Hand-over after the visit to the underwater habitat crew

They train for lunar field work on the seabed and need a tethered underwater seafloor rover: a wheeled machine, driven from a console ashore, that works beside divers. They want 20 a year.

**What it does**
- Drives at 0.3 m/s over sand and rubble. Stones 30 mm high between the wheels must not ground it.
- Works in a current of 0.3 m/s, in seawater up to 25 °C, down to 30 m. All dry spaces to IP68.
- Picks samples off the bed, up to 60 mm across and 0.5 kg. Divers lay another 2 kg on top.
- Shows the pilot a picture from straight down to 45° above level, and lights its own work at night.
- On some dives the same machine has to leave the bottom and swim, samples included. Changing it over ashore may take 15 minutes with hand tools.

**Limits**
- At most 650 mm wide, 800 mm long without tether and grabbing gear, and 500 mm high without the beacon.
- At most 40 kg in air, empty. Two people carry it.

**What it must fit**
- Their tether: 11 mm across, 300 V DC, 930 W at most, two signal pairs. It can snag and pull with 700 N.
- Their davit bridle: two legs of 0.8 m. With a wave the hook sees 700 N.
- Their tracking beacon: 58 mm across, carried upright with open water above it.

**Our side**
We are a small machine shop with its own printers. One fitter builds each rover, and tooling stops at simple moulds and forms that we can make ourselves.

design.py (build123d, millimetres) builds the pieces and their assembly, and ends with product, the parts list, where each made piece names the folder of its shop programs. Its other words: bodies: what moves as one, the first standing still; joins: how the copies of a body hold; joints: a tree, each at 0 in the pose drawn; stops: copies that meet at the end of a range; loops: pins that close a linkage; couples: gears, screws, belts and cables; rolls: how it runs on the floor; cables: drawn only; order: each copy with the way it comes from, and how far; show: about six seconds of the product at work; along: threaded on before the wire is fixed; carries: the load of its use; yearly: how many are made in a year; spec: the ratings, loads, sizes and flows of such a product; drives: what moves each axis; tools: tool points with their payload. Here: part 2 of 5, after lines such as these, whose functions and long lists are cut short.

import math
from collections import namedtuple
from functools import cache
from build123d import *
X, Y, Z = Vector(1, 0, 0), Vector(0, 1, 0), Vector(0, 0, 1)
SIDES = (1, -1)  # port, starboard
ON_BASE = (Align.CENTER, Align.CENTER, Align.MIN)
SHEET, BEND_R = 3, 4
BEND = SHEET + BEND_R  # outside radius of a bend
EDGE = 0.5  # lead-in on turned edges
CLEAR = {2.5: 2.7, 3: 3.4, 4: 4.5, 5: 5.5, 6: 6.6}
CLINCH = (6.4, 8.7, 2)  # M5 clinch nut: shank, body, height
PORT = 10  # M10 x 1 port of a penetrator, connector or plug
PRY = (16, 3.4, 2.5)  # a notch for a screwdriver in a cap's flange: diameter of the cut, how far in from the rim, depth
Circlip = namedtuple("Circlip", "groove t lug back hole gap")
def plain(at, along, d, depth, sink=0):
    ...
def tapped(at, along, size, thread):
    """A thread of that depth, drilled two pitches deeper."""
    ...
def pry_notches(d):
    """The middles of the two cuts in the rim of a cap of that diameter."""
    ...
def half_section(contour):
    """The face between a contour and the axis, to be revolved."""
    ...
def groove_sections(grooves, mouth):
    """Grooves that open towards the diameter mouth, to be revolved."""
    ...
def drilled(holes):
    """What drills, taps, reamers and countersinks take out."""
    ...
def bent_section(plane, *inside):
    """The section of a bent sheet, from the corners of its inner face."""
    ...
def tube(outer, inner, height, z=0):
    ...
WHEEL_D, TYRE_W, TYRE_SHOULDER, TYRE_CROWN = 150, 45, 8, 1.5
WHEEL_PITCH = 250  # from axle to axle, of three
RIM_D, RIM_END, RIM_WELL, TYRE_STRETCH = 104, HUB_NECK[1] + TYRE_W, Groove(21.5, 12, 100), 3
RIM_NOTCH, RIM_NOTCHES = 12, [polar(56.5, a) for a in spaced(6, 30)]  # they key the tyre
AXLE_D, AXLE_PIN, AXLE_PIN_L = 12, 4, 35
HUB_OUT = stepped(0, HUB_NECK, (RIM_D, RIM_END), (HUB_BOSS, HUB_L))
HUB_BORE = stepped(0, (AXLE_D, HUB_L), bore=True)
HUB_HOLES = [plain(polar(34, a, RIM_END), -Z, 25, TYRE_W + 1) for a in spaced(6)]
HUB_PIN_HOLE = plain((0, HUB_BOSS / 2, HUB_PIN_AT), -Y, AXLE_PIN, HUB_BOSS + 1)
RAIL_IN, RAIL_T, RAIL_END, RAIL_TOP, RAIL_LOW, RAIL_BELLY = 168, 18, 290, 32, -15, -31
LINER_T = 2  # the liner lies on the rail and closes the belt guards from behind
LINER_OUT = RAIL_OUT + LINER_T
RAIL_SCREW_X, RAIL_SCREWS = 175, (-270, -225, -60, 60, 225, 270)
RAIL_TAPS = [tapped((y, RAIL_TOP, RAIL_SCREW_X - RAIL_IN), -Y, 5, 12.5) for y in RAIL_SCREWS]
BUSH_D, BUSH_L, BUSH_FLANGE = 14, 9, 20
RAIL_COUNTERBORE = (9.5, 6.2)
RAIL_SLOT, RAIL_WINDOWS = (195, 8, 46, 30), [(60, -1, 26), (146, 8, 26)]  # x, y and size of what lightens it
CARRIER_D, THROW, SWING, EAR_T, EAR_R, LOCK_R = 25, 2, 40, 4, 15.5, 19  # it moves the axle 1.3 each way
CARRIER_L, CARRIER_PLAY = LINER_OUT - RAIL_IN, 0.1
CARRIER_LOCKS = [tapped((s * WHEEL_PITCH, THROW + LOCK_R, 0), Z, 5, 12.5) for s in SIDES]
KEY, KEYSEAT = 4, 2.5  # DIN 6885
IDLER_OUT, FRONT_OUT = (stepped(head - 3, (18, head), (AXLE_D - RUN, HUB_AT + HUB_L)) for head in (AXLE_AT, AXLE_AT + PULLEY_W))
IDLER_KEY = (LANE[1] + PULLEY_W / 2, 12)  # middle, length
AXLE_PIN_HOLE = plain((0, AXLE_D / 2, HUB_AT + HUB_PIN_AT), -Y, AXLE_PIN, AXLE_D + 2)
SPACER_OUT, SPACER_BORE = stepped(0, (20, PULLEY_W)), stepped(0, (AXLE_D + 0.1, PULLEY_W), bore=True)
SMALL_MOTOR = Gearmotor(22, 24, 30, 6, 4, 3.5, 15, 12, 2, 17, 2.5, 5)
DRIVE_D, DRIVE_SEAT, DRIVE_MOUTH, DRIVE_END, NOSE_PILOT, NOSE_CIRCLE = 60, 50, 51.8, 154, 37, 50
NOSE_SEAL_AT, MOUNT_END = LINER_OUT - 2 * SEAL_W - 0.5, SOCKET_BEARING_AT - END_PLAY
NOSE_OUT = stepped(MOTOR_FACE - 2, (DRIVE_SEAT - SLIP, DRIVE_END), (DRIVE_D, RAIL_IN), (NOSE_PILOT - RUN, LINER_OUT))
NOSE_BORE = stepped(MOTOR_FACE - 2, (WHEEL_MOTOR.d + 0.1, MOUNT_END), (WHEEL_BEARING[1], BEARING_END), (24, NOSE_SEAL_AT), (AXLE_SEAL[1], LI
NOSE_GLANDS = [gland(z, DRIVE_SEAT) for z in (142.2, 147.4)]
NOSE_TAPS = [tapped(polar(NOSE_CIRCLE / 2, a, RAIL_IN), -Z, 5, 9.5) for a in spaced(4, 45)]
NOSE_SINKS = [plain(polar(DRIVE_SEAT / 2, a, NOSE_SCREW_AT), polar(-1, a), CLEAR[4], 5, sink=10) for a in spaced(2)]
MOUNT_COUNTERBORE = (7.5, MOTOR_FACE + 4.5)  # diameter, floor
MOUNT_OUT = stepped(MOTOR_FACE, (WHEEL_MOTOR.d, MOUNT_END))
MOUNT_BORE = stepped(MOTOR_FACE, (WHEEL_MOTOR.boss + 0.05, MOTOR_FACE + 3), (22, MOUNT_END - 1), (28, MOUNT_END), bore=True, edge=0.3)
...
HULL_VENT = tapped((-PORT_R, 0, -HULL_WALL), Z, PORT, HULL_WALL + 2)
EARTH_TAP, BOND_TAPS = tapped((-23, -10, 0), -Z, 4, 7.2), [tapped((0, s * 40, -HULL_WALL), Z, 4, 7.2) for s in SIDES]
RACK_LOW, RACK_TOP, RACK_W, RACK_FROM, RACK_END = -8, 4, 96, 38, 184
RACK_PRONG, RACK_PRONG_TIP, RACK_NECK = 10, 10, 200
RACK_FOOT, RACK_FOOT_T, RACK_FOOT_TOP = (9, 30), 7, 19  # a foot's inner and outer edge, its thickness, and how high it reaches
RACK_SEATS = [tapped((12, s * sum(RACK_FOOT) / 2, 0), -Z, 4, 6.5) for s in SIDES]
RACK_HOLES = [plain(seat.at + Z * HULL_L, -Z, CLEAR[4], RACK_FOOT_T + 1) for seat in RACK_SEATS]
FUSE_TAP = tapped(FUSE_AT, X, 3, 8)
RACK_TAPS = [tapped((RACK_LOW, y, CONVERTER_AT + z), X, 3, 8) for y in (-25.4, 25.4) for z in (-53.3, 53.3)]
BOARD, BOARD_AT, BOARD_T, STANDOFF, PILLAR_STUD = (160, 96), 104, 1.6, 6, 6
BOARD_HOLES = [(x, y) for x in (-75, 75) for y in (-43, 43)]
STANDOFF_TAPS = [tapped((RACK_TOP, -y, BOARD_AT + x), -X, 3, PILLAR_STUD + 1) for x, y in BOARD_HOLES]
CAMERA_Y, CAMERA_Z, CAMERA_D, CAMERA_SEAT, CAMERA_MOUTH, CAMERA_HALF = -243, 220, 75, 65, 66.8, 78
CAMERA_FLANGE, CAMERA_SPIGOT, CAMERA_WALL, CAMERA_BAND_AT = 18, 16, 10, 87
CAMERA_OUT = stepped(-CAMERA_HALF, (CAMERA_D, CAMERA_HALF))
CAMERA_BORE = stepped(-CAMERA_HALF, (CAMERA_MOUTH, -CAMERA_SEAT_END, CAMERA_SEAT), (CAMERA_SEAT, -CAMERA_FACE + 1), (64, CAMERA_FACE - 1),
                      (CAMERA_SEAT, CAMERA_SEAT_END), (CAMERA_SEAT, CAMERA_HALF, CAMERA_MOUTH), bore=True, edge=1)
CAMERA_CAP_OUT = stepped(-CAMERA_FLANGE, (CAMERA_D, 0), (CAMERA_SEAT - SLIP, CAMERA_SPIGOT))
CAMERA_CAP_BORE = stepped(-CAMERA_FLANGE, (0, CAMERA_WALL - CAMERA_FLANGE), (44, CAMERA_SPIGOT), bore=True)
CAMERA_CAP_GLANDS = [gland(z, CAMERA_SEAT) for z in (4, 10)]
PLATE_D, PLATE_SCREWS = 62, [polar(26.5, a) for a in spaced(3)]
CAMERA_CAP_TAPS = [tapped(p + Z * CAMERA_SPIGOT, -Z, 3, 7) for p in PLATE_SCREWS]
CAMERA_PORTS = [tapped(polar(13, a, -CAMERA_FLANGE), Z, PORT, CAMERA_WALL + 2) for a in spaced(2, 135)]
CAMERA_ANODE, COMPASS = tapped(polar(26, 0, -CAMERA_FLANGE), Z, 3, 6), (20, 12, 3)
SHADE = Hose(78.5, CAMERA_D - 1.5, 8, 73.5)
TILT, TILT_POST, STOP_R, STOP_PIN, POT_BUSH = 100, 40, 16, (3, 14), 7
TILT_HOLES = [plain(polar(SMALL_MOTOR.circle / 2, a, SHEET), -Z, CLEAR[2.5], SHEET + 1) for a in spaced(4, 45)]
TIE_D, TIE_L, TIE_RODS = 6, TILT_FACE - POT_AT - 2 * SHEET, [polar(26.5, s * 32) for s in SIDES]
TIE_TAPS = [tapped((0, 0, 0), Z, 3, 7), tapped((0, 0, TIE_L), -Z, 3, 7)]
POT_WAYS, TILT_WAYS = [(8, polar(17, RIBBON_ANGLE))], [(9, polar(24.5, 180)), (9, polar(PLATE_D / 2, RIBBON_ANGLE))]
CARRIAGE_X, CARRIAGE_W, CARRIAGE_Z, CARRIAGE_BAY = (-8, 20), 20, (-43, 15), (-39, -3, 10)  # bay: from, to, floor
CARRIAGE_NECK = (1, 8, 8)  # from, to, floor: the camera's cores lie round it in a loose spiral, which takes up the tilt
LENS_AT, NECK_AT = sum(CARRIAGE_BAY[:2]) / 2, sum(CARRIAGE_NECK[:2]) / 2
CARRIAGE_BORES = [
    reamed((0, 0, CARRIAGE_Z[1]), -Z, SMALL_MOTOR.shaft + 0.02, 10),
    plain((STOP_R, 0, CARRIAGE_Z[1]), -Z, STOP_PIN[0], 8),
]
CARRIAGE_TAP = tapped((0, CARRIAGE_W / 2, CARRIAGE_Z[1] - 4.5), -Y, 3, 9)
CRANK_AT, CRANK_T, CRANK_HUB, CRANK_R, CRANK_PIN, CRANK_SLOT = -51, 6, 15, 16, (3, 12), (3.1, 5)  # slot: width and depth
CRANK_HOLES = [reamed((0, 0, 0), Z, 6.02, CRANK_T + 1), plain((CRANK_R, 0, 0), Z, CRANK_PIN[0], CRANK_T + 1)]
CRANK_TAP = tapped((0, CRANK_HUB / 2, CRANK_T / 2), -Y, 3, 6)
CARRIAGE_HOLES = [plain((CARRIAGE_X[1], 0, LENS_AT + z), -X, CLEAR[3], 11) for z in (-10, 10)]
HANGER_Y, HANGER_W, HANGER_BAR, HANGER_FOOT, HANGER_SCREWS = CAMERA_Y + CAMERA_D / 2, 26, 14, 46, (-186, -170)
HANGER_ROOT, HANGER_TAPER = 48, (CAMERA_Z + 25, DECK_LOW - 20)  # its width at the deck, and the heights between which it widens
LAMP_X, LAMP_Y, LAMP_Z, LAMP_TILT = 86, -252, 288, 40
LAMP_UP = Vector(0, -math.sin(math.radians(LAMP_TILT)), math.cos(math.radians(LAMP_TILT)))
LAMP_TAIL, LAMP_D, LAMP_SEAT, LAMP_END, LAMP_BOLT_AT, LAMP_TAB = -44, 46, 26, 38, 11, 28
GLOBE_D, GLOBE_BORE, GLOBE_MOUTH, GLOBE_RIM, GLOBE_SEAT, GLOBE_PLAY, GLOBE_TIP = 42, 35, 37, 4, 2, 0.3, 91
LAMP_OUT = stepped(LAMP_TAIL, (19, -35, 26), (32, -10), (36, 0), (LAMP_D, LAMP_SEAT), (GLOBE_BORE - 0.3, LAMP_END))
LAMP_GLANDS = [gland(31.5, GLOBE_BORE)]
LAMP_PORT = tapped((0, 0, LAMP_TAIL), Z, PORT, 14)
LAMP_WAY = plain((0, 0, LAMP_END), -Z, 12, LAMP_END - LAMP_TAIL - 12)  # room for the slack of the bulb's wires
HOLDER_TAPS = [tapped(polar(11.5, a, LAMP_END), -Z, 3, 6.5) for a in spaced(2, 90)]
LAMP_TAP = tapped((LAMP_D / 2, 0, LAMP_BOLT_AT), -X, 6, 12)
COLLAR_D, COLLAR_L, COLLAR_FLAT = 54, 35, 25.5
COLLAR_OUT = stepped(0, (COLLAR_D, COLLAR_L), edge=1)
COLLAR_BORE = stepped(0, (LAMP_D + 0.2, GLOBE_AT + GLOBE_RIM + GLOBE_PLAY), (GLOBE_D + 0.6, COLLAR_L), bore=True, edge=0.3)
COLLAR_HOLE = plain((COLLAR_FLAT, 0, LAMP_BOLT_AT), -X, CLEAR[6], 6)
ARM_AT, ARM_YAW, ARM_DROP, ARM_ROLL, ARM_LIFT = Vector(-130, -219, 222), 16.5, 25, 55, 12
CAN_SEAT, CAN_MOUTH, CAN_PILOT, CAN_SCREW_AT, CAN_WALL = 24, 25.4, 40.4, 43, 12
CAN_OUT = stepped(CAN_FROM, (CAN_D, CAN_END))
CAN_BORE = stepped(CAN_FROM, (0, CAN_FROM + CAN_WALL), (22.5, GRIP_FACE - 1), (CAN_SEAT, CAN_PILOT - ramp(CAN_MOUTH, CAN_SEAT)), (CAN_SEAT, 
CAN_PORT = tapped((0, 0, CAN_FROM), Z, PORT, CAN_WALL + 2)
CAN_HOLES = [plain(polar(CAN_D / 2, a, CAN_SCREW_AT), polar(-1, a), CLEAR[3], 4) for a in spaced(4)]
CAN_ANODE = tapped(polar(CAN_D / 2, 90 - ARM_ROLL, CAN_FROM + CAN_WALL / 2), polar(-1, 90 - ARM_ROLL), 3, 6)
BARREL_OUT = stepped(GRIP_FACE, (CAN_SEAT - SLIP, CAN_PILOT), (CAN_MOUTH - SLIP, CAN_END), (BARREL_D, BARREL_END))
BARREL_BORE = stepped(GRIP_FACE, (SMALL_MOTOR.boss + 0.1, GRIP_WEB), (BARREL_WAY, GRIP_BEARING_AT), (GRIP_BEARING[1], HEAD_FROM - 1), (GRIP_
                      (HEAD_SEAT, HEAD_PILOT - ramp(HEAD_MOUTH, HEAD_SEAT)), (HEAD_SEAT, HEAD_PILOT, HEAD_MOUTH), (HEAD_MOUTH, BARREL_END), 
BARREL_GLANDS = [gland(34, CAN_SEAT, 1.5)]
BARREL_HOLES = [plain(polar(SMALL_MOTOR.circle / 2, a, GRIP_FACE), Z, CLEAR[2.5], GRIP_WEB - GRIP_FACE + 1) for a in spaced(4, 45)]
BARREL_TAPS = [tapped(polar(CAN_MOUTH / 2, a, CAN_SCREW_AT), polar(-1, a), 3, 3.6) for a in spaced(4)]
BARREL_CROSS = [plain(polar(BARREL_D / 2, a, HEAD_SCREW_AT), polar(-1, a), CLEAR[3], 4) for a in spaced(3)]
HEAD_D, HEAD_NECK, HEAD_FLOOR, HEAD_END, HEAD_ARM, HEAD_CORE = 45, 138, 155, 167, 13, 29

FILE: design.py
ARM_CLAMP_Z, ARM_CLAMP_W, ARM_CLAMP_LOW, ARM_EAR = (-47, -15), 40, -36, (30, 30)
ARM_PIVOT, ARM_LOCK = Vector(ARM_CLAMP_W / 2, -27, -24), Vector(ARM_CLAMP_W / 2, -27, -40)
ARM_BOLT_HOLES = [plain(p, -X, 5.2, ARM_CLAMP_W + 1) for p in (ARM_PIVOT, ARM_LOCK)]
ARM_PINCH_AT, ARM_SLIT = [Vector(-ARM_EAR[0] / 2, 23, z) for z in (-39, -23)], 6
ARM_CLAMP_PINCH = [plain(p, X, CLEAR[5], ARM_EAR[0] / 2) for p in ARM_PINCH_AT] + [tapped(p + X * ARM_EAR[0], -X, 5, ARM_EAR[0] / 2 - 1) for p in ARM_PINCH_AT]
SHELF_Z = 181
SHELF = Pos(ARM_AT.X, ARM_AT.Y, SHELF_Z) * Rot(0, 0, ARM_YAW)
CHEEK, CHEEK_H, CHEEK_FOOT = (20, 60), 47, (4, 70)  # the loose cheek's foot: its inner and rear edges
SHELF_PLAN = [(-56, 1), (-1, -15), (ARM_CLAMP_W / 2 - BEND_R, CHEEK[0]), (ARM_CLAMP_W / 2 - BEND_R, CHEEK[1]), (6, 72), (-18, 72), (-48, 26)]
SHELF_HOLES = [(-8, 62), (-8, 30)]
CHEEK_HOLES = [plain((x, y, SHEET), Z, 6.2, SHEET + 1) for x, y in SHELF_HOLES]  # wide, so that the cheek closes on the clamp
RISER_BOLTS = [(SHELF * Pos(x, y, 2 * SHEET)).position for x, y in SHELF_HOLES]
BASE_LOW, BASE_T = FRAME_LOW + SHEET, 15
BASE_TOP, BASE_X = BASE_LOW + BASE_T, BEND - FRAME_X
BASE_PLAN = [(BASE_X, -292), (-100, -292), (-100, -250), (-130, -228), (-130, -148), (BASE_X, -148)]
RISER_AT, RISER = (-155, -182), (50, 66)
BASE_TAPS = [tapped((p.X, p.Y, BASE_T), -Z, 5, BASE_T + 2) for p in RISER_BOLTS]
CLEAT = (12, 60, 6)
SKID_AT, SKID, SKID_SCREWS = (-128, -259), (42, 88, 32), [(-139, -229), (-139, -273)]
CLEAT_HOLES = [(-RAIL_SCREW_X, y) for y in RAIL_SCREWS[:2]]
BASE_HOLES = [plain((x, y, BASE_T), -Z, CLEAR[5], BASE_T + 1) for x, y in CLEAT_HOLES + SKID_SCREWS]
RISER_H = SHELF_Z - BASE_TOP
RISER_HOLES = [plain((p.X - RISER_AT[0], p.Y - RISER_AT[1], RISER_H), -Z, 6.2, RISER_H + 1) for p in RISER_BOLTS]
SKID_SLOTS = ((-10, 10), -37, 14, 5, 4)  # x, y, length, width, depth
SKID_TAPS = [tapped((x - SKID_AT[0], y - SKID_AT[1], SKID[2]), -Z, 5, 16.5) for x, y in SKID_SCREWS]

# ---------------------------------------------------------------- sizes: bought parts

SCREW_HEADS = {  # diameter, height, key
    "ISO7380": {3: (5.7, 1.65, 2), 4: (7.6, 2.2, 2.5), 5: (9.5, 2.75, 3), 6: (10.5, 3.3, 4)},
    "ISO4762": {2.5: (4.5, 2.5, 2), 4: (7, 4, 3), 5: (8.5, 5, 4), 6: (10, 6, 5)},
    "ISO10642": {4: (8.96, 2.48, 2.5)},
    "ISO4026": {3: (3, 0, 1.5)},
    "ISO4017": {5: (8, 3.5, 0), 6: (10, 4, 0)},
}
WASHER, THIN_NUT = (6.4, 12, 1.6), 3  # M6
LOCK_NUT = {4: (7, 3.2, 5), 5: (8, 4.7, 6.2), 6: (10, 5.2, 7)}
SMALL_WASHER, BROAD_WASHER = (5.3, 10, 1), (5.3, 15, 1.2)  # M5
TOOTHED_WASHER = (4.3, 8, 0.5)  # M4, pressed flat
POD_CIRCLIP, BORE_CIRCLIP = Circlip(7.6, 0.8, 3.2, 1.5, 1.2, 1.8), Circlip(23, 1, 4.2, 2.5, 2, 5.1)
BELT_BACK, BELT_LAND, BELT_TOOTH = 1.17, 0.57, [(0.58, 1.94), (1.07, 1.6), (1.44, 0.97), (1.8, 0)]
Connector = namedtuple("Connector", "thread flats body sleeve length")
LEAD_CONNECTOR, WHEEL_CONNECTOR, TETHER_CONNECTOR = Connector(PORT, 14, 12, 16, 38), Connector(WHEEL_PORT, 16, 14, 18, 38), Connector(TETHER_PORT, 20, 18, 23, 48)
PENETRATOR_L, PORT_THREAD, LEAD_D = 17, 8, 6
POT_D, POT_DEPTH, POT_SHAFT, POT_LUGS = 16.5, 8.5, (6, 15, 4.5), 17.5
CAMERA_MODULE, CAMERA_LENS = (20, 30, 30), (16, 16)
HOLDER, HOLDER_FLANGE, BULB = (16, 12), (30, 2.5), (12, 30)
FUSE_SEAT, FUSE_FLOOR = 7.5, 2  # heights in the holder of the fuse's axis and of the screw's seat
RING_D, RING_T, RING_BARREL, RING_END = 8, 1.6, 4.2, 14


# ---------------------------------------------------------------- made pieces: frame, float, tray

def lift_lug():
    """The knee and the leaning part of a lifting lug."""
    knee, root, tip = Vector(FRAME_X, LIFT_Y, LIFT_KNEE), 3, LIFT_ARM + LIFT_RIM
    with BuildPart() as lug:
        corners = [(p.X, p.Z) for p in (knee - Z * root, knee, knee + LIFT_WAY * (tip + 1))]
        extrude(bent_section(Plane.XZ.offset(-LIFT_Y), *corners), amount=LIFT_W / 2, both=True)
        with BuildSketch(Plane(knee, x_dir=Y, z_dir=Y.cross(LIFT_WAY))) as outline:
            half = [(LIFT_W, -LIFT_W), (LIFT_W / 2 + 2, 9), (LIFT_RIM, tip)]
            Polygon(*half, *[(-x, y) for x, y in reversed(half)], align=None)
            fillet(outline.vertices().group_by(Axis.Y)[-1], 15)
            with Locations((0, LIFT_ARM)):
                Circle(LIFT_HOLE / 2, mode=Mode.SUBTRACT)
        extrude(amount=2 * SHEET, both=True, mode=Mode.INTERSECT)
    return lug.part


def side_frame(clips):
    """As it stands to port, with holes for those clips."""
    toe_low, tab_from = TOE_TOP - TOE_TAB[1], TOE_Y + BEND
    horn = [(FRAME_STERN, HORN_LOW[0]), (HORN_END, HORN_LOW[1]), (HORN_END, HORN_TOP), (HORN_RISE[1], HORN_TOP), (HORN_RISE[0], DECK_TOP)]
    root = [(LIFT_ROOT / 2, DECK_TOP), (LIFT_W / 2, LIFT_KNEE - 8), (LIFT_W / 2, LIFT_KNEE - 2)]
    with BuildPart() as side:
        with BuildSketch(Plane.YZ.offset(FRAME_IN)) as web:
            Polygon((-FRAME_STERN, FRAME_LOW + BEND), (FRAME_STERN, FRAME_LOW + BEND), *horn, *[(LIFT_Y + s * y, z) for s in SIDES for y, z in root[::s]],
                    (FRAME_BOW, DECK_TOP), (FRAME_BOW, TOE_TOP), (tab_from, TOE_TOP), (tab_from, toe_low), (tab_from + 4, toe_low), align=None)
            fillet([v for v in web.vertices() if v.X == FRAME_BOW], 4)
            fillet([v for v in web.vertices() if (v.X, v.Y) in horn], 15)
            with Locations(SIDE_WINDOW[:2]):
                RectangleRounded(*SIDE_WINDOW[2:], 25, mode=Mode.SUBTRACT)
            with Locations((POD_LATERAL[1], DECK_LOW - LATERAL_REACH)):
                Circle(JET_WINDOW / 2, mode=Mode.SUBTRACT)
            with Locations(*[(y, DECK_SCREW_Z) for y in DECK_SCREWS], *[(POD_FORWARD[0] + PYLON_AT + y, POD_FORWARD[1]) for y in PYLON_SCREWS], *clips, ANODE_AT):
                Circle(CLEAR[5] / 2, mode=Mode.SUBTRACT)
            with Locations(*[tuple((STERN * Pos(0, y, 0)).position)[1:] for y in STERN_SCREWS]):
                Circle(CLEAR[5] / 2, mode=Mode.SUBTRACT)
            with Locations(BOND_AT):
                Circle(CLEAR[4] / 2, mode=Mode.SUBTRACT)
        extrude(amount=SHEET, dir=X)
        flange = bent_section(Plane.XZ, (FRAME_X - FLANGE_W, FRAME_LOW + SHEET), (FRAME_IN, FRAME_LOW + SHEET), (FRAME_IN, FRAME_LOW + BEND + 1))
        extrude(flange, amount=FRAME_STERN - 1, both=True)
        tab = bent_section(Plane.XY.offset(toe_low), (FRAME_X - TOE_TAB[0], TOE_Y + SHEET), (FRAME_IN, TOE_Y + SHEET), (FRAME_IN, tab_from + 1))
        extrude(tab, amount=TOE_TAB[1], dir=Z)
        add(lift_lug())
        add(drilled(SIDE_DRILLED), mode=Mode.SUBTRACT)
    return side.part


def make_port_frame():
    return side_frame(LEAD_CLIPS + CAMERA_CLIPS)


def make_starboard_frame():
    with BuildPart() as side:
        add(side_frame(LEAD_CLIPS))
        mirror(about=Plane.YZ, mode=Mode.REPLACE)
    return side.part


DECK_CLEAR = (  # screws of the lateral thruster, the saddles, the thruster bracket and the camera hangers
    [(POD_LATERAL[0] + PYLON_AT + x, POD_LATERAL[1]) for x in PYLON_SCREWS],
    [(x, HULL_Y + z + SADDLE_T / 2) for z in SADDLES_AT for x in SADDLE_SCREWS],
    BRACKET_SCREWS,
    [(s * CAMERA_BAND_AT, y) for s in SIDES for y in HANGER_SCREWS],
)


def make_deck():
    inner, (hole, pitch, count, row) = FRAME_IN - SHEET, DECK_PERFORATION
    bolt = Vector(0, LAMP_Y, LAMP_Z) + LAMP_UP * COLLAR_FLAT
    along = X.cross(LAMP_UP)  # down the lamp tabs
    knee, tip = bolt + along * ((DECK_LOW - bolt.Z) / along.Z), bolt + along * 11
    with BuildPart() as deck:
        pan = bent_section(Plane.XZ.offset(-FRAME_BOW), (-inner, DECK_TOP - DECK_FLANGE), (-inner, DECK_LOW), (inner, DECK_LOW), (inner, DECK_TOP - DECK_FLANGE))
        extrude(pan, amount=FRAME_STERN - FRAME_BOW, dir=Y)
        for s in SIDES:
            tab = bent_section(Plane.YZ.offset(s * (LAMP_X + LAMP_BOLT_AT)), (FRAME_BOW + 1, DECK_LOW), (knee.Y, DECK_LOW), (tip.Y, tip.Z))
            extrude(tab, amount=LAMP_TAB / 2, both=True)
        with BuildSketch(Plane.XY.offset(DECK_LOW)):
            with Locations((0, WELL_Y)):
                Circle(WELL_D / 2)
            with Locations((0, row)):
                with GridLocations(pitch, 0, count, 1):
                    Circle(hole / 2)
            for x, y, width, length in DECK_WINDOWS:
                with Locations((x, y)):
                    RectangleRounded(width, length, 20)
            with Locations(*[p for group in DECK_CLEAR for p in group], *FLOAT_POSTS, (0, SLEEVE_Y)):
                Circle(CLEAR[5] / 2)
            with Locations(*[(x, SLEEVE_Y) for x in SOCKET_SCREWS]):
                Circle(CLINCH[0] / 2)
        extrude(amount=SHEET, mode=Mode.SUBTRACT)
        with BuildSketch(Plane.YZ):
            with Locations(*[(y, DECK_SCREW_Z) for y in DECK_SCREWS]):
                Circle(CLINCH[0] / 2)
        extrude(amount=FRAME_X, both=True, mode=Mode.SUBTRACT)
        add(drilled([plain(bolt + LAMP_UP * SHEET + X * s * (LAMP_X + LAMP_BOLT_AT), -LAMP_UP, CLEAR[6], SHEET + 1) for s in SIDES]), mode=Mode.SUBTRACT)
    return deck.part


def make_crossbar():
    with BuildPart() as bar:
        Box(BAR, BAR, 2 * FRAME_IN)
        add(drilled(BAR_TAPS), mode=Mode.SUBTRACT)
    return bar.part


def make_rear_crossbar():
    with BuildPart() as bar:
        add(make_crossbar())
        add(drilled([BUNDLE_TAP]), mode=Mode.SUBTRACT)
    return bar.part


def make_stern_bar():
    with BuildPart() as bar:
        Box(*STERN_BAR, 2 * FRAME_IN)
        add(drilled([*STERN_TAPS, EYE_TAP]), mode=Mode.SUBTRACT)
    return bar.part


def make_bumper_strip():
    with BuildPart() as strip:
        Box(2 * FRAME_X, *STRIP, align=ON_BASE)
    return strip.part


def make_ballast_bar():
    with BuildPart() as bar:
        Box(*BALLAST, 2 * RAIL_IN)
        add(drilled(BALLAST_TAPS), mode=Mode.SUBTRACT)
    return bar.part


def float_plan():
    with BuildSketch() as plan:
        with Locations((0, FLOAT_BOW + FLOAT_L / 2)):
            Rectangle(FLOAT_W, FLOAT_L)
        SlotCenterPoint((0, FLOAT_BOW), (0, SLEEVE_Y), SLOT_W, mode=Mode.SUBTRACT)
        fillet([v for v in plan.vertices() if abs(v.Y - SLEEVE_Y) > SLOT_W], FLOAT_CORNER)
        with Locations((0, WELL_Y)):
            Circle(WELL_D / 2, mode=Mode.SUBTRACT)
    return plan.sketch


def lift_pockets():
    with BuildSketch() as pockets:
        with Locations(*[(s * FLOAT_W / 2, LIFT_Y) for s in SIDES]):
            SlotOverall(*LIFT_POCKET[:2], rotation=90)
    return pockets.sketch


def make_float():
    with BuildPart() as block:
        extrude(float_plan(), amount=FLOAT_T)
        fillet(block.edges().group_by(Axis.Z)[0] + block.edges().group_by(Axis.Z)[-1], FLOAT_EDGE)
        extrude(lift_pockets(), amount=LIFT_POCKET[2], mode=Mode.SUBTRACT)
        with Locations(*[(x, y, FLOAT_T) for x, y in FLOAT_POSTS]):
            Hole(POST_HOLE / 2)
    return block.part


def make_trim_float():
    with BuildPart() as block:
        Box(*TRIM)
    return block.part


def make_float_post():
    with BuildPart() as post:
        revolve(half_section(POST_OUT), Axis.Z)
        add(drilled(POST_TAPS), mode=Mode.SUBTRACT)
    return post.part


def make_sleeve_socket():
    with BuildPart() as socket:
        revolve(half_section(SOCKET_OUT), Axis.Z)
        revolve(half_section(SOCKET_BORE), Axis.Z, mode=Mode.SUBTRACT)
        add(drilled(SOCKET_HOLES), mode=Mode.SUBTRACT)
    return socket.part


def tray_roof(drop):
    """All that lies more than drop under the rim's top, seen from the bow."""
    x, fall = TRAY_DECK[0] - drop * math.tan(math.radians(TRAY_SLOPE / 2)), 160 * math.tan(math.radians(TRAY_SLOPE))
    top = TRAY_RIM - drop
    with BuildSketch(Plane.XZ) as roof:
        Polygon((-x - 160, -300), (x + 160, -300), (x + 160, top - fall), (x, top), (-x, top), (-x - 160, top - fall), align=None)
        fillet(roof.vertices().group_by(Axis.Y)[-1], 20 - drop)
    return roof.sketch


def tray_plan(inset):
    (a, b), (c, d, crown) = TRAY_DECK, TRAY_WING
    with BuildSketch(Plane.XY.offset(TRAY_RIM)) as plan:
        with BuildLine():
            Polyline((-c, -d), (-a, -b), (a, -b), (c, -d))
            ThreePointArc((c, -d), (crown, 0), (c, d))
            Polyline((c, d), (a, b), (-a, b), (-c, d))
            ThreePointArc((-c, d), (-crown, 0), (-c, -d))
        make_face()
        fillet([v for v in plan.vertices() if abs(v.X) > a + 1], 12)
        fillet([v for v in plan.vertices() if abs(abs(v.X) - a) < 1], 60)
        if inset:
            offset(amount=-inset)
    return plan.sketch


@cache
def tray_pockets(grow):
    a, b, c, d, crown = POCKET_PLAN
    with BuildPart() as pockets:
        with BuildSketch(Plane.XY.offset(POCKET_FLOOR - grow)):
            with BuildLine():
                Polyline((c, d), (a, b), (a, -b), (c, -d))
                ThreePointArc((c, -d), (crown, 0), (c, d))
            make_face()
            if grow:
                offset(amount=grow * math.tan(math.radians(45 - POCKET_DRAFT / 2)), kind=Kind.INTERSECTION)
        extrude(amount=230, taper=-POCKET_DRAFT)
        fillet([e for e in pockets.edges() if e.center().Z < 0], POCKET_ROUND + grow)
        mirror(about=Plane.YZ)
    return pockets.part


def edges_on_roof(part, drop):
    """The edges round the faces that lie on the roof of that drop."""
    roof = tray_roof(drop).wire()

    def on_roof(face):
        return all(roof.distance_to(Vector(v.X, 0, v.Z)) < 0.01 for v in face.vertices()) and abs(face.normal_at().Z) > 0.5

    edges = [edge for face in part.faces().filter_by(on_roof) for edge in face.edges()]
    return [edge for edge in edges if sum(edge.is_same(other) for other in edges) == 1]


@cache
def tray_mound(wall):
    """All that lies more than wall under the tray's upper face."""
    wide, long, slope = TRAY_RECESS
    grow = wall * math.tan(math.radians(45 - slope / 2))
    with BuildPart() as mound:
        extrude(tray_plan(wall), amount=-230, taper=-TRAY_DRAFT)
        extrude(tray_roof(wall), amount=200, both=True, mode=Mode.INTERSECT)
        with BuildSketch(Plane.XY.offset(TRAY_WALL - wall)):
            RectangleRounded(wide + 2 * grow, long + 2 * grow, 5 + grow)
        extrude(amount=20, taper=-slope, mode=Mode.SUBTRACT)
        add(tray_pockets(wall), mode=Mode.SUBTRACT)
        fillet(edges_on_roof(mound.part, wall), TRAY_ROUND - wall)
    return mound.part


def tray_form(wall):
    """The mound on the land that the sheet turns out onto, under the skirt."""
    drop = TRAY_RIM + 1 - TRAY_WALL + wall
    with BuildPart() as form:
        extrude(tray_roof(drop), amount=200, both=True)
        add(tray_pockets(TRAY_WALL + 1), mode=Mode.SUBTRACT)
        add(tray_mound(wall))
        foot = Wire.combine(edges_on_roof(form.part, drop)).sort_by(SortBy.LENGTH)[0]
        fillet([edge for edge in form.edges() if foot.distance_to(edge @ 0.5) < 0.01], TRAY_HEM + wall)
    return form.part


def make_tray():
    with BuildPart() as tray:
        add(tray_mound(0))
        add(tray_form(TRAY_WALL), mode=Mode.SUBTRACT)
        add(drilled(TRAY_HOLES + TRAY_DRAINS), mode=Mode.SUBTRACT)
    return tray.part


# ---------------------------------------------------------------- made pieces: running gear

def rail_outline():
    step = RAIL_END - 12
    with BuildSketch() as outline:
        half = [(40, RAIL_BELLY), (75, RAIL_LOW), (RAIL_END, RAIL_LOW), (RAIL_END, -RAIL_LOW), (step, RAIL_TOP)]
        Polygon(*half, *[(-x, y) for x, y in reversed(half)], align=None)
        fillet([v for v in outline.vertices() if abs(v.X) < step], 20)
        fillet([v for v in outline.vertices() if abs(v.X) >= step], 2)
        Circle(NOSE_PILOT / 2, mode=Mode.SUBTRACT)
        with Locations(*[(s * RAIL_SLOT[0], RAIL_SLOT[1]) for s in SIDES]):
            SlotOverall(*RAIL_SLOT[2:], mode=Mode.SUBTRACT)
        for x, y, d in RAIL_WINDOWS:
            with Locations(*[(s * x, y) for s in SIDES]):
                Circle(d / 2, mode=Mode.SUBTRACT)
        with Locations(*[(s * WHEEL_PITCH, THROW) for s in SIDES]):
            Circle(CARRIER_D / 2, mode=Mode.SUBTRACT)
    return outline.sketch


def make_wheel_rail():
    with BuildPart() as rail:
        extrude(rail_outline(), amount=RAIL_T)
        with Locations(*[(x, y, RAIL_T) for x, y in NOSE_BOLTS + BALLAST_BOLTS]):
            CounterBoreHole(CLEAR[5] / 2, RAIL_COUNTERBORE[0] / 2, RAIL_COUNTERBORE[1])
        add(drilled(RAIL_TAPS + CARRIER_LOCKS + GUARD_TAPS), mode=Mode.SUBTRACT)
    return rail.part


def make_guard_liner():
    with BuildPart() as liner:
        with BuildSketch():
            SlotCenterToCenter(2 * WHEEL_PITCH, 2 * GUARD_R)
            with Locations((0, RAIL_TOP)):
                Rectangle(3 * WHEEL_PITCH, GUARD_R, align=(Align.CENTER, Align.MIN), mode=Mode.SUBTRACT)
            Circle((NOSE_PILOT + LINER_PLAY) / 2, mode=Mode.SUBTRACT)
            with Locations(*[(s * WHEEL_PITCH, THROW) for s in SIDES]):
                Circle((CARRIER_D + LINER_PLAY) / 2, mode=Mode.SUBTRACT)
            with Locations(*BALLAST_BOLTS):
                Circle(LINER_BOLT_HOLE / 2, mode=Mode.SUBTRACT)
            with Locations(*[(tap.at.X, tap.at.Y) for tap in GUARD_TAPS]):
                Circle(CLEAR[5] / 2, mode=Mode.SUBTRACT)
            with Locations(*LINER_DRAINS):
                SlotOverall(*LINER_DRAIN, mode=Mode.SUBTRACT)
        extrude(amount=LINER_T)
    return liner.part


def guard_plan(start, radius):
    with BuildSketch(Plane.XY.offset(LINER_OUT)) as plan:
        with Locations((WHEEL_PITCH, 0)):
            Rectangle(WHEEL_PITCH - start, 2 * radius, align=(Align.MAX, Align.CENTER))
            Circle(radius)
    return plan.sketch


def belt_guard(start, face, axles):
    """A pan from x = start to round the idler pulley. It is open towards the liner, and at its start as far as the front belt needs."""
    depth, inside, (length, width, corner) = face - LINER_OUT, GUARD_R - GUARD_WALL, GUARD_WELL
    with BuildPart() as guard:
        extrude(guard_plan(start, GUARD_R), amount=depth)
        chamfer([edge for edge in guard.edges().group_by(Axis.Z)[-1] if edge.center().X > start + 1], EDGE)
        extrude(guard_plan(start + GUARD_WALL, inside), amount=depth - GUARD_WALL, mode=Mode.SUBTRACT)
        extrude(guard_plan(start, inside), amount=GUARD_FACES[0] - GUARD_WALL - LINER_OUT, mode=Mode.SUBTRACT)
        with BuildSketch(Plane.XY.offset(LINER_OUT)):
            with Locations((BALLAST_AT, 0)):
                RectangleRounded(length + 2 * GUARD_WALL, width + 2 * GUARD_WALL, corner + GUARD_WALL)
            with Locations(*[(x, 0) for x in GUARD_SCREWS]):
                Circle(GUARD_BOSS / 2)
        extrude(amount=depth)
        with BuildSketch(Plane.XY.offset(LINER_OUT)):
            with Locations((BALLAST_AT, 0)):
                RectangleRounded(length, width, corner)
            with Locations(*[(x, 0) for x in GUARD_SCREWS]):
                Circle(CLEAR[5] / 2 + 0.1)
            with Locations(*[(x, 0) for x in axles]):
                Circle(GUARD_EYE / 2)
        extrude(amount=depth, mode=Mode.SUBTRACT)
    return guard.part


def make_front_guard():
    return belt_guard(GUARD_R + GUARD_SEAM, GUARD_FACES[0], [WHEEL_PITCH])


def make_rear_guard():
    """It also covers both pulleys of the middle axle."""
    return belt_guard(-GUARD_R, GUARD_FACES[1], [0, WHEEL_PITCH])


def carrier_ear():
    arc = Edge.make_circle(LOCK_R, start_angle=90 - SWING, end_angle=90 + SWING)
    with BuildSketch() as ear:
        with Locations((0, THROW)):
            Circle(EAR_R)
            SlotArc(arc, 12)
            fillet([v for v in ear.vertices() if abs((Vector(v) - Y * THROW).length - EAR_R) < 0.01 and v.Y > THROW + 1], 5.5)
            SlotArc(arc, CLEAR[5], mode=Mode.SUBTRACT)
    return ear.sketch


def make_axle_carrier():
    """The axle lies on z, and the rail's inner face at z = 0."""
    with BuildPart() as carrier:
        extrude(carrier_ear(), amount=EAR_T, dir=-Z)
        with Locations((0, THROW)):
            Cylinder((CARRIER_D - CARRIER_PLAY) / 2, CARRIER_L, align=ON_BASE)
        with Locations((0, 0, CARRIER_L)):
            Hole(BUSH_D / 2)
    return carrier.part


def make_tyre():
    r, seat, rib, half = WHEEL_D / 2, (RIM_D - TYRE_STRETCH) / 2, (RIM_WELL.root - TYRE_STRETCH) / 2, TYRE_W / 2
    with BuildPart() as tyre:
        with BuildSketch(Plane.XZ) as section:
            with BuildLine():
                ThreePointArc((r - TYRE_CROWN, -half), (r, 0), (r - TYRE_CROWN, half))
                bead = [(r - TYRE_CROWN, half), (seat, half), (seat, RIM_WELL.width / 2 - 0.2), (rib, RIM_WELL.width / 2 - 1)]
                Polyline(*bead, *[(x, -z) for x, z in reversed(bead)])
            make_face()
            fillet([v for v in section.vertices() if v.X > seat + 1], TYRE_SHOULDER)
        revolve(axis=Axis.Z)
        with Locations(*RIM_NOTCHES):
            Cylinder((RIM_NOTCH + TYRE_STRETCH) / 2, half, align=ON_BASE)
    return tyre.part


def make_wheel_hub():
    with BuildPart() as hub:
        revolve(half_section(HUB_OUT), Axis.Z)
        revolve(half_section(HUB_BORE), Axis.Z, mode=Mode.SUBTRACT)
        revolve(groove_sections([RIM_WELL], RIM_D + 1), Axis.Z, mode=Mode.SUBTRACT)
        with Locations(*[p + Z * (RIM_WELL.z + RIM_WELL.width) for p in RIM_NOTCHES]):
            Cylinder(RIM_NOTCH / 2, TYRE_W / 2, align=ON_BASE, mode=Mode.SUBTRACT)
        add(drilled(HUB_HOLES + [HUB_PIN_HOLE]), mode=Mode.SUBTRACT)
    return hub.part


def keyseat(middle, length):
    """The floor of a keyseat on an axle's +x side."""
    with BuildSketch(Plane((AXLE_D / 2 - KEYSEAT, 0, middle), x_dir=Z, z_dir=X)) as floor:
        SlotOverall(length, KEY)
    return floor.sketch


def idler(contour):
    with BuildPart() as axle:
        revolve(half_section(contour), Axis.Z)
        extrude(keyseat(*IDLER_KEY), amount=KEY, mode=Mode.SUBTRACT)
        add(drilled([AXLE_PIN_HOLE]), mode=Mode.SUBTRACT)
    return axle.part


def make_idler_axle():
    return idler(IDLER_OUT)


def make_front_axle():
    return idler(FRONT_OUT)


def make_drive_axle():
    with BuildPart() as axle:
        revolve(half_section(DRIVE_AXLE_OUT), Axis.Z)
        revolve(half_section(DRIVE_AXLE_BORE), Axis.Z, mode=Mode.SUBTRACT)
        revolve(groove_sections([SOCKET_RELIEF], AXLE_D), Axis.Z, mode=Mode.SUBTRACT)
        with Locations((0, 0, SOCKET_FROM)):
            Box(KEYWAY[1], KEYWAY[0], SOCKET_END - SOCKET_FROM, align=(Align.MIN, Align.CENTER, Align.MIN), mode=Mode.SUBTRACT)
        extrude(keyseat(*DRIVE_KEY), amount=KEY, mode=Mode.SUBTRACT)
        add(drilled([AXLE_PIN_HOLE]), mode=Mode.SUBTRACT)
    return axle.part

def make_axle_spacer():
    with BuildPart() as spacer:
        revolve(half_section(SPACER_OUT), Axis.Z)
        revolve(half_section(SPACER_BORE), Axis.Z, mode=Mode.SUBTRACT)
    return spacer.part


def make_drive_nose():
    with BuildPart() as nose:
        revolve(half_section(NOSE_OUT), Axis.Z)
        revolve(half_section(NOSE_BORE), Axis.Z, mode=Mode.SUBTRACT)
        revolve(groove_sections(NOSE_GLANDS, DRIVE_SEAT + 1), Axis.Z, mode=Mode.SUBTRACT)
        add(drilled(NOSE_TAPS + NOSE_SINKS), mode=Mode.SUBTRACT)
    return nose.part


def make_motor_mount():
    with BuildPart() as mount:
        revolve(half_section(MOUNT_OUT), Axis.Z)
        revolve(half_section(MOUNT_BORE), Axis.Z, mode=Mode.SUBTRACT)
        with Locations(*[hole.at for hole in MOUNT_HOLES]):
            CounterBoreHole(CLEAR[4] / 2, MOUNT_COUNTERBORE[0] / 2, MOUNT_END - MOUNT_COUNTERBORE[1], depth=MOUNT_HOLES[0].depth)
        add(drilled(MOUNT_TAPS), mode=Mode.SUBTRACT)
    return mount.part


def make_drive_tube():
    with BuildPart() as tube:
        revolve(half_section(DRIVE_TUBE_OUT), Axis.Z)
        revolve(half_section(DRIVE_TUBE_BORE), Axis.Z, mode=Mode.SUBTRACT)
        with BuildSketch(Plane(DRIVE_PORT.at, z_dir=Y)):
            Circle(DRIVE_SPOT[0] / 2)
        extrude(amount=5, mode=Mode.SUBTRACT)
        add(drilled([DRIVE_PORT]), mode=Mode.SUBTRACT)
    return tube.part


# ---------------------------------------------------------------- made pieces: thrusters

def make_thruster_housing():
    with BuildPart() as housing:
        revolve(half_section(POD_OUT), Axis.Z)
        revolve(half_section(POD_BORE), Axis.Z, mode=Mode.SUBTRACT)
        revolve(groove_sections([POD_GROOVE], POD_BEARING[1] - 1), Axis.Z, mode=Mode.SUBTRACT)
        add(drilled(POD_HOLES + POD_TAPS), mode=Mode.SUBTRACT)
    return housing.part


def make_thruster_cap():
    with BuildPart() as cap:
        revolve(half_section(POD_CAP_OUT), Axis.Z)
        revolve(half_section(POD_CAP_BORE), Axis.Z, mode=Mode.SUBTRACT)
        revolve(groove_sections(POD_CAP_GLANDS, POD_SEAT + 1), Axis.Z, mode=Mode.SUBTRACT)
        add(drilled([*POD_CAP_TAPS, POD_CAP_PORT, POD_TEST_PORT, POD_ANODE]), mode=Mode.SUBTRACT)
    return cap.part


def make_thruster_shaft():
    with BuildPart() as shaft:
        revolve(half_section(POD_SHAFT_OUT), Axis.Z)
        revolve(groove_sections(POD_SHAFT_GROOVES, POD_BEARING[0] + 1), Axis.Z, mode=Mode.SUBTRACT)
        add(drilled([POD_SHAFT_HOLE]), mode=Mode.SUBTRACT)
    return shaft.part


def make_duct():
    inner, outer = DUCT_BORE / 2, DUCT_D / 2
    with BuildPart() as duct:
        with BuildSketch(Plane.XZ):  # the nozzle: a straight throat, flared at both ends as it thrusts both ways
            with BuildLine():
                Line((inner, 14), (inner, DUCT_L - 8))
                RadiusArc((inner, DUCT_L - 8), (inner + 4, DUCT_L), 10)
                Polyline((inner + 4, DUCT_L), (outer - 2, DUCT_L), (outer - 1, DUCT_L - 2), (outer, 3), (outer - 1.5, 0), (inner + 4, 0))
                RadiusArc((inner + 4, 0), (inner, 14), 28)
            make_face()
        revolve(axis=Axis.Z)
        Cylinder(DUCT_HUB[0] / 2, DUCT_HUB[1], align=ON_BASE)
        with BuildSketch():
            with PolarLocations((POD_NOSE / 2 + outer - 3) / 2, 3):
                Rectangle(outer - 3 - POD_NOSE / 2, STRUT[0])
        extrude(amount=STRUT[1])
        add(grille_bars(GRILLE_RINGS[:3], DUCT_HUB[0] / 2 - 1, outer - 3))
        with BuildSketch(Plane.XY.offset(DUCT_L - 10)):
            add(grille_pads())
        extrude(amount=10)
        add(drilled(GRILLE_TAPS), mode=Mode.SUBTRACT)
        Hole(POD_NOSE / 2 + 0.2)
        with PolarLocations(DUCT_CIRCLE / 2, len(POD_TAPS), 60):
            Hole(CLEAR[3] / 2 + 0.1)
    return duct.part


def grille_bars(rings, start, end, z=0):
    """Rings of those radii, on spokes that run from one radius to another."""
    width, depth = GRILLE_BAR
    with BuildPart() as bars:
        with BuildSketch(Plane.XY.offset(z)):
            with PolarLocations((start + end) / 2, GRILLE_SPOKES):
                Rectangle(end - start, width)
        extrude(amount=depth)
        add([tube(2 * r + width, 2 * r - width, depth, z) for r in rings])
    return bars.part


def grille_pads():
    """They carry the outlet grille's screws, on the grille and in the flare of the duct."""
    start, thickness, width = GRILLE_PAD
    with BuildSketch() as pads:
        with PolarLocations(start, 3, 60):
            Rectangle(thickness, width, align=(Align.MIN, Align.CENTER))
    return pads.sketch


def make_duct_grille():
    """It stands on the duct's outlet at z = 0."""
    height, (disc, thickness) = GRILLE_RIM[2], GRILLE_DISC
    with BuildPart() as grille:
        add(tube(*GRILLE_RIM))
        extrude(grille_pads(), amount=height)
        add(grille_bars(GRILLE_RINGS, disc / 2 - 1, GRILLE_RIM[1] / 2 + 1, height - GRILLE_BAR[1]))
        with Locations((0, 0, height - thickness)):
            Cylinder(disc / 2, thickness, align=ON_BASE)
        add(drilled(GRILLE_HOLES), mode=Mode.SUBTRACT)
    return grille.part


def blade_section(radius, chord, thickness):
    """A lens, set at the pitch angle of that radius."""
    angle = math.degrees(math.atan2(PROP_PITCH, 2 * math.pi * radius))
    with BuildSketch(Plane((radius, 0, PROP_HUB[1] / 2), x_dir=Y.rotate(Axis.X, angle), z_dir=X)) as section:
        with BuildLine():
            for s in SIDES:
                ThreePointArc((s * chord / 2, s * BLADE_EDGE / 2), (0, s * thickness / 2), (-s * chord / 2, s * BLADE_EDGE / 2))
                Line((-s * chord / 2, s * BLADE_EDGE / 2), (-s * chord / 2, -s * BLADE_EDGE / 2))
        make_face()
    return section.sketch


@cache
def make_right_propeller():
    hub, length = PROP_HUB
    with BuildPart() as blade:
        loft([blade_section(*row) for row in BLADE])
        Cylinder(PROP_D / 2, length, align=ON_BASE, mode=Mode.INTERSECT)
    with BuildPart() as propeller:
        Cylinder(hub / 2, length, align=ON_BASE)
        with PolarLocations(0, 3):
            add(blade.part)
        Hole(POD_BEARING[0] / 2 + 0.05)
        Box(PROP_PIN[1] + 1, PROP_PIN[0] + 0.2, PROP_PIN_AT - PROP_AT + PROP_PIN[0] / 2, align=ON_BASE, mode=Mode.SUBTRACT)
    return propeller.part


def make_left_propeller():
    with BuildPart() as propeller:
        add(make_right_propeller())
        mirror(about=Plane.XZ, mode=Mode.REPLACE)
    return propeller.part


def pylon_section(reach):
    """At its foot."""
    with BuildSketch(Plane((reach, 0, PYLON_AT), x_dir=Z, z_dir=X)) as section:
        SlotOverall(PYLON_L, PYLON_T)
    return section.sketch


def pylon_slot():
    with BuildSketch(Plane((POD_D / 2 + SHEET + PYLON_SLOT[1] / 2, 0, PYLON_AT), x_dir=Z, z_dir=Y)) as slot:
        SlotOverall(*PYLON_SLOT)
    return slot.sketch


def pylon_taps(reach):
    return [tapped((reach, 0, PYLON_AT + z), -X, 5, 14.5) for z in PYLON_SCREWS]


def pylon(reach):
    """In its thruster's axes."""
    with BuildPart() as body:
        extrude(pylon_section(reach), amount=-reach + POD_D / 4)
        Cylinder(POD_D / 2, POD_L, align=ON_BASE, mode=Mode.SUBTRACT)
        extrude(pylon_slot(), amount=PYLON_T, both=True, mode=Mode.SUBTRACT)
        add(drilled(pylon_taps(reach)), mode=Mode.SUBTRACT)
    return body.part


def make_thruster_pylon():
    return pylon(POD_REACH)


def make_lateral_pylon():
    return pylon(LATERAL_REACH)


def make_thruster_bracket():
    with BuildPart() as bracket:
        knee = (BRACKET_Y + SHEET, DECK_LOW - SHEET)
        extrude(bent_section(Plane.YZ, (knee[0], BRACKET_Z - PYLON_L / 2), knee, (BRACKET_Y + BRACKET_FOOT, knee[1])), amount=BRACKET_W / 2, both=True)
        holes = [plain((0, BRACKET_Y, BRACKET_Z + z), Y, CLEAR[5], SHEET + 1) for z in PYLON_SCREWS]
        holes += [plain((x, y, DECK_LOW), -Z, CLINCH[0], SHEET + 1) for x, y in BRACKET_SCREWS]
        add(drilled(holes), mode=Mode.SUBTRACT)
    return bracket.part


# ---------------------------------------------------------------- made pieces: electronics housing

def saddle_outline():
    """A slit ring on a foot at +x, with its lugs at -x."""
    with BuildSketch() as outline:
        Circle(SADDLE_R)
        Rectangle(SADDLE_REACH, SADDLE_FOOT, align=(Align.MIN, Align.CENTER))
        Rectangle(SADDLE_END, SADDLE_LUGS, align=(Align.MAX, Align.CENTER))
        fillet([v for v in outline.vertices() if abs(Vector(v).length - SADDLE_R) < 0.01 and abs(v.Y) > 1], 7)
        fillet([v for v in outline.vertices() if v.X in (SADDLE_REACH, -SADDLE_END)], 2)
        Circle(HULL_D / 2, mode=Mode.SUBTRACT)
        Rectangle(HULL_D, SADDLE_SLIT, align=(Align.MAX, Align.CENTER), mode=Mode.SUBTRACT)
    return outline.sketch


def make_saddle():
    with BuildPart() as saddle:
        extrude(saddle_outline(), amount=SADDLE_T)
        add(drilled([*SADDLE_PINCH, *SADDLE_TAPS, SADDLE_CLIP_TAP]), mode=Mode.SUBTRACT)
    return saddle.part


def make_electronics_tube():
    with BuildPart() as tube:
        revolve(half_section(HULL_OUT), Axis.Z)
        revolve(half_section(HULL_BORE), Axis.Z, mode=Mode.SUBTRACT)
        add(drilled(HULL_HOLES), mode=Mode.SUBTRACT)
    return tube.part


@cache
def hull_cap():
    with BuildPart() as cap:
        revolve(half_section(HULL_CAP_OUT), Axis.Z)
        revolve(half_section(HULL_CAP_BORE), Axis.Z, mode=Mode.SUBTRACT)
        revolve(groove_sections(HULL_CAP_GLANDS, HULL_SEAT + 1), Axis.Z, mode=Mode.SUBTRACT)
        with Locations(*pry_notches(HULL_D)):
            Cylinder(PRY[0] / 2, PRY[2], align=(Align.CENTER, Align.CENTER, Align.MAX), mode=Mode.SUBTRACT)
        add(drilled(HULL_CAP_TAPS), mode=Mode.SUBTRACT)
    return cap.part


def make_vent_cap():
    with BuildPart() as cap:
        add(hull_cap())
        add(drilled([HULL_VENT, *BOND_TAPS]), mode=Mode.SUBTRACT)
    return cap.part


def make_connector_cap():
    with BuildPart() as cap:
        add(hull_cap())
        add(drilled(HULL_PORTS + RACK_SEATS + [HULL_TETHER_PORT, EARTH_TAP]), mode=Mode.SUBTRACT)
    return cap.part


def rack_outline():
    """Seen along x: y across, z up. The tether's cores pass between its feet."""
    side, (inner, outer) = RACK_W / 2, RACK_FOOT
    with BuildSketch(Plane.YZ.offset(RACK_LOW)) as outline:
        half = [(side - RACK_PRONG, RACK_FROM), (side - RACK_PRONG, RACK_PRONG_TIP), (side, RACK_PRONG_TIP), (side, RACK_END), (outer, RACK_NECK), (outer, HULL_L), (inner, HULL_L), (inner, RACK_END + 2)]
        Polygon(*half, *[(-y, z) for y, z in reversed(half)], align=None)
        fillet([v for v in outline.vertices() if v.Y == RACK_PRONG_TIP], 4)
        fillet([v for v in outline.vertices() if RACK_FROM <= v.Y <= RACK_NECK], 6.5)
    return outline.sketch


def make_board_rack():
    with BuildPart() as rack:
        extrude(rack_outline(), amount=RACK_FOOT_TOP - RACK_LOW, dir=X)
        with Locations((RACK_TOP, 0, HULL_L - RACK_FOOT_T)):
            Box(RACK_FOOT_TOP, RACK_W, HULL_L, align=(Align.MIN, Align.CENTER, Align.MAX), mode=Mode.SUBTRACT)
        add(drilled([*RACK_TAPS, *RACK_HOLES, *STANDOFF_TAPS, FUSE_TAP]), mode=Mode.SUBTRACT)
    return rack.part


def make_control_board():
    with BuildPart() as board:
        with BuildSketch():
            Rectangle(*BOARD)
            with Locations(*BOARD_HOLES):
                Circle(3.2 / 2, mode=Mode.SUBTRACT)
        extrude(amount=BOARD_T)
    return board.part


# ---------------------------------------------------------------- made pieces: camera and lamps

def make_camera_tube():
    with BuildPart() as tube:
        revolve(half_section(CAMERA_OUT), Axis.Z)
        revolve(half_section(CAMERA_BORE), Axis.Z, mode=Mode.SUBTRACT)
    return tube.part


def make_camera_cap():
    with BuildPart() as cap:
        revolve(half_section(CAMERA_CAP_OUT), Axis.Z)
        revolve(half_section(CAMERA_CAP_BORE), Axis.Z, mode=Mode.SUBTRACT)
        revolve(groove_sections(CAMERA_CAP_GLANDS, CAMERA_SEAT + 1), Axis.Z, mode=Mode.SUBTRACT)
        with Locations(*pry_notches(CAMERA_D)):
            Cylinder(PRY[0] / 2, PRY[2], align=(Align.CENTER, Align.CENTER, Align.MAX), mode=Mode.SUBTRACT)
        add(drilled([*CAMERA_CAP_TAPS, *CAMERA_PORTS, CAMERA_ANODE]), mode=Mode.SUBTRACT)
    return cap.part


def make_camera_shade():
    return tube(SHADE.d, SHADE.bore, SHADE.end - SHADE.start, SHADE.start)


def plate_outline(centre, screws, wire_ways):
    with BuildSketch() as outline:
        Circle(PLATE_D / 2)
        Circle(centre / 2, mode=Mode.SUBTRACT)
        with Locations(*screws):
            Circle(CLEAR[3] / 2, mode=Mode.SUBTRACT)
        for d, at in wire_ways:
            with Locations(at):
                Circle(d / 2, mode=Mode.SUBTRACT)
    return outline.sketch


def make_tilt_plate():
    with BuildPart() as plate:
        with BuildSketch():
            add(plate_outline(SMALL_MOTOR.boss + 0.2, PLATE_SCREWS + TIE_RODS, TILT_WAYS))
            SlotArc(Edge.make_circle(STOP_R, start_angle=-TILT, end_angle=TILT), STOP_PIN[0] + 0.6, mode=Mode.SUBTRACT)
        extrude(amount=SHEET)
        add(drilled(TILT_HOLES), mode=Mode.SUBTRACT)
    return plate.part


def make_potentiometer_plate():
    with BuildPart() as plate:
        extrude(plate_outline(POT_BUSH + 0.2, TIE_RODS, POT_WAYS), amount=SHEET)
    return plate.part


def make_tie_rod():
    with BuildPart() as rod:
        Cylinder(TIE_D / 2, TIE_L, align=ON_BASE)
        add(drilled(TIE_TAPS), mode=Mode.SUBTRACT)
    return rod.part


def carriage_outline():
    """Seen along y: x across, z up."""
    start, end, floor = CARRIAGE_BAY
    with BuildSketch(Plane.XZ) as outline:
        with Locations((CARRIAGE_X[0], CARRIAGE_Z[0])):
            Rectangle(CARRIAGE_X[1] - CARRIAGE_X[0], CARRIAGE_Z[1] - CARRIAGE_Z[0], align=Align.MIN)
        with Locations((floor, LENS_AT)):
            Rectangle(CARRIAGE_W, end - start, align=(Align.MAX, Align.CENTER), mode=Mode.SUBTRACT)
        with Locations((CARRIAGE_NECK[2], NECK_AT)):
            Rectangle(CARRIAGE_W, CARRIAGE_NECK[1] - CARRIAGE_NECK[0], align=(Align.MIN, Align.CENTER), mode=Mode.SUBTRACT)
        fillet([v for v in outline.vertices() if v.X == floor], 4.5)
        fillet([v for v in outline.vertices() if v.X == CARRIAGE_NECK[2]], 3.3)
        fillet([v for v in outline.vertices() if v.X in CARRIAGE_X], 1)
    return outline.sketch


def crank_slot():
    """It runs out through the carriage's back."""
    with BuildSketch(Plane.XY.offset(CARRIAGE_Z[0])) as slot:
        with Locations((CARRIAGE_X[1], 0)):
            SlotOverall(2 * (CARRIAGE_X[1] - CRANK_R + CRANK_PIN[0]), CRANK_SLOT[0])
    return slot.sketch


def make_camera_carriage():
    with BuildPart() as carriage:
        extrude(carriage_outline(), amount=CARRIAGE_W / 2, both=True)
        extrude(crank_slot(), amount=CRANK_SLOT[1], mode=Mode.SUBTRACT)
        add(drilled([*CARRIAGE_BORES, *CARRIAGE_HOLES, CARRIAGE_TAP]), mode=Mode.SUBTRACT)
    return carriage.part


def make_sensor_crank():
    with BuildPart() as crank:
        with BuildSketch():
            Circle(CRANK_HUB / 2)
            SlotCenterPoint((CRANK_R / 2, 0), (CRANK_R, 0), 3 * CRANK_PIN[0])
        extrude(amount=CRANK_T)
        add(drilled([*CRANK_HOLES, CRANK_TAP]), mode=Mode.SUBTRACT)
    return crank.part


def make_camera_hanger():
    knee = (HANGER_Y + SHEET, DECK_LOW - SHEET)
    with BuildPart() as hanger:
        extrude(bent_section(Plane.YZ, (knee[0], CAMERA_Z - HANGER_BAR / 2), knee, (HANGER_Y + HANGER_FOOT, knee[1])), amount=HANGER_ROOT / 2, both=True)
        with BuildSketch(Plane.XZ.offset(-HANGER_Y)):
            Polygon((HANGER_W / 2, 0), (HANGER_ROOT / 2, 0), (HANGER_ROOT / 2, HANGER_TAPER[1]), (HANGER_W / 2, HANGER_TAPER[0]), align=None)
            mirror(about=Plane.YZ)
            with Locations((0, CAMERA_Z + HANGER_BAR / 2 + 4)):  # the band clamp is threaded through this window
                RectangleRounded(BAND_W + 4, 8, 1.5)
        extrude(amount=-SHEET, mode=Mode.SUBTRACT)
        add(drilled([plain((0, y, DECK_LOW), -Z, CLINCH[0], SHEET + 1) for y in HANGER_SCREWS]), mode=Mode.SUBTRACT)
    return hanger.part


def make_lamp_body():
    with BuildPart() as body:
        revolve(half_section(LAMP_OUT), Axis.Z)
        revolve(groove_sections(LAMP_GLANDS, GLOBE_BORE + 1), Axis.Z, mode=Mode.SUBTRACT)
        add(drilled([LAMP_WAY, LAMP_PORT, LAMP_TAP, *HOLDER_TAPS]), mode=Mode.SUBTRACT)
    return body.part


def make_lamp_collar():
    with BuildPart() as collar:
        revolve(half_section(COLLAR_OUT), Axis.Z)
        revolve(half_section(COLLAR_BORE), Axis.Z, mode=Mode.SUBTRACT)
        split(bisect_by=Plane.YZ.offset(COLLAR_FLAT), keep=Keep.BOTTOM)
        add(drilled([COLLAR_HOLE]), mode=Mode.SUBTRACT)
    return collar.part


# ---------------------------------------------------------------- made pieces: gripper

def make_gripper_can():
    with BuildPart() as can:
        revolve(half_section(CAN_OUT), Axis.Z)
        revolve(half_section(CAN_BORE), Axis.Z, mode=Mode.SUBTRACT)
        add(drilled([CAN_PORT, CAN_ANODE, *CAN_HOLES]), mode=Mode.SUBTRACT)
    return can.part


def make_gripper_barrel():
    with BuildPart() as barrel:
        revolve(half_section(BARREL_OUT), Axis.Z)
        revolve(half_section(BARREL_BORE), Axis.Z, mode=Mode.SUBTRACT)
        revolve(groove_sections(BARREL_GLANDS, CAN_SEAT + 1), Axis.Z, mode=Mode.SUBTRACT)
        add(drilled(BARREL_HOLES + BARREL_TAPS + BARREL_CROSS), mode=Mode.SUBTRACT)
    return barrel.part


def head_arms(width, core=0):
    """Three arms of that width, which run out past the head's rim."""
    with BuildSketch() as arms:
        with PolarLocations(0, 3):
            Rectangle(HEAD_D / 2 + 2, width, align=(Align.MIN, Align.CENTER))
        if core:
            Circle(core / 2)
            fillet([v for v in arms.vertices() if abs(Vector(v).length - core / 2) < 0.01 and abs(v.Y) > 1], 4.5)
    return arms.sketch
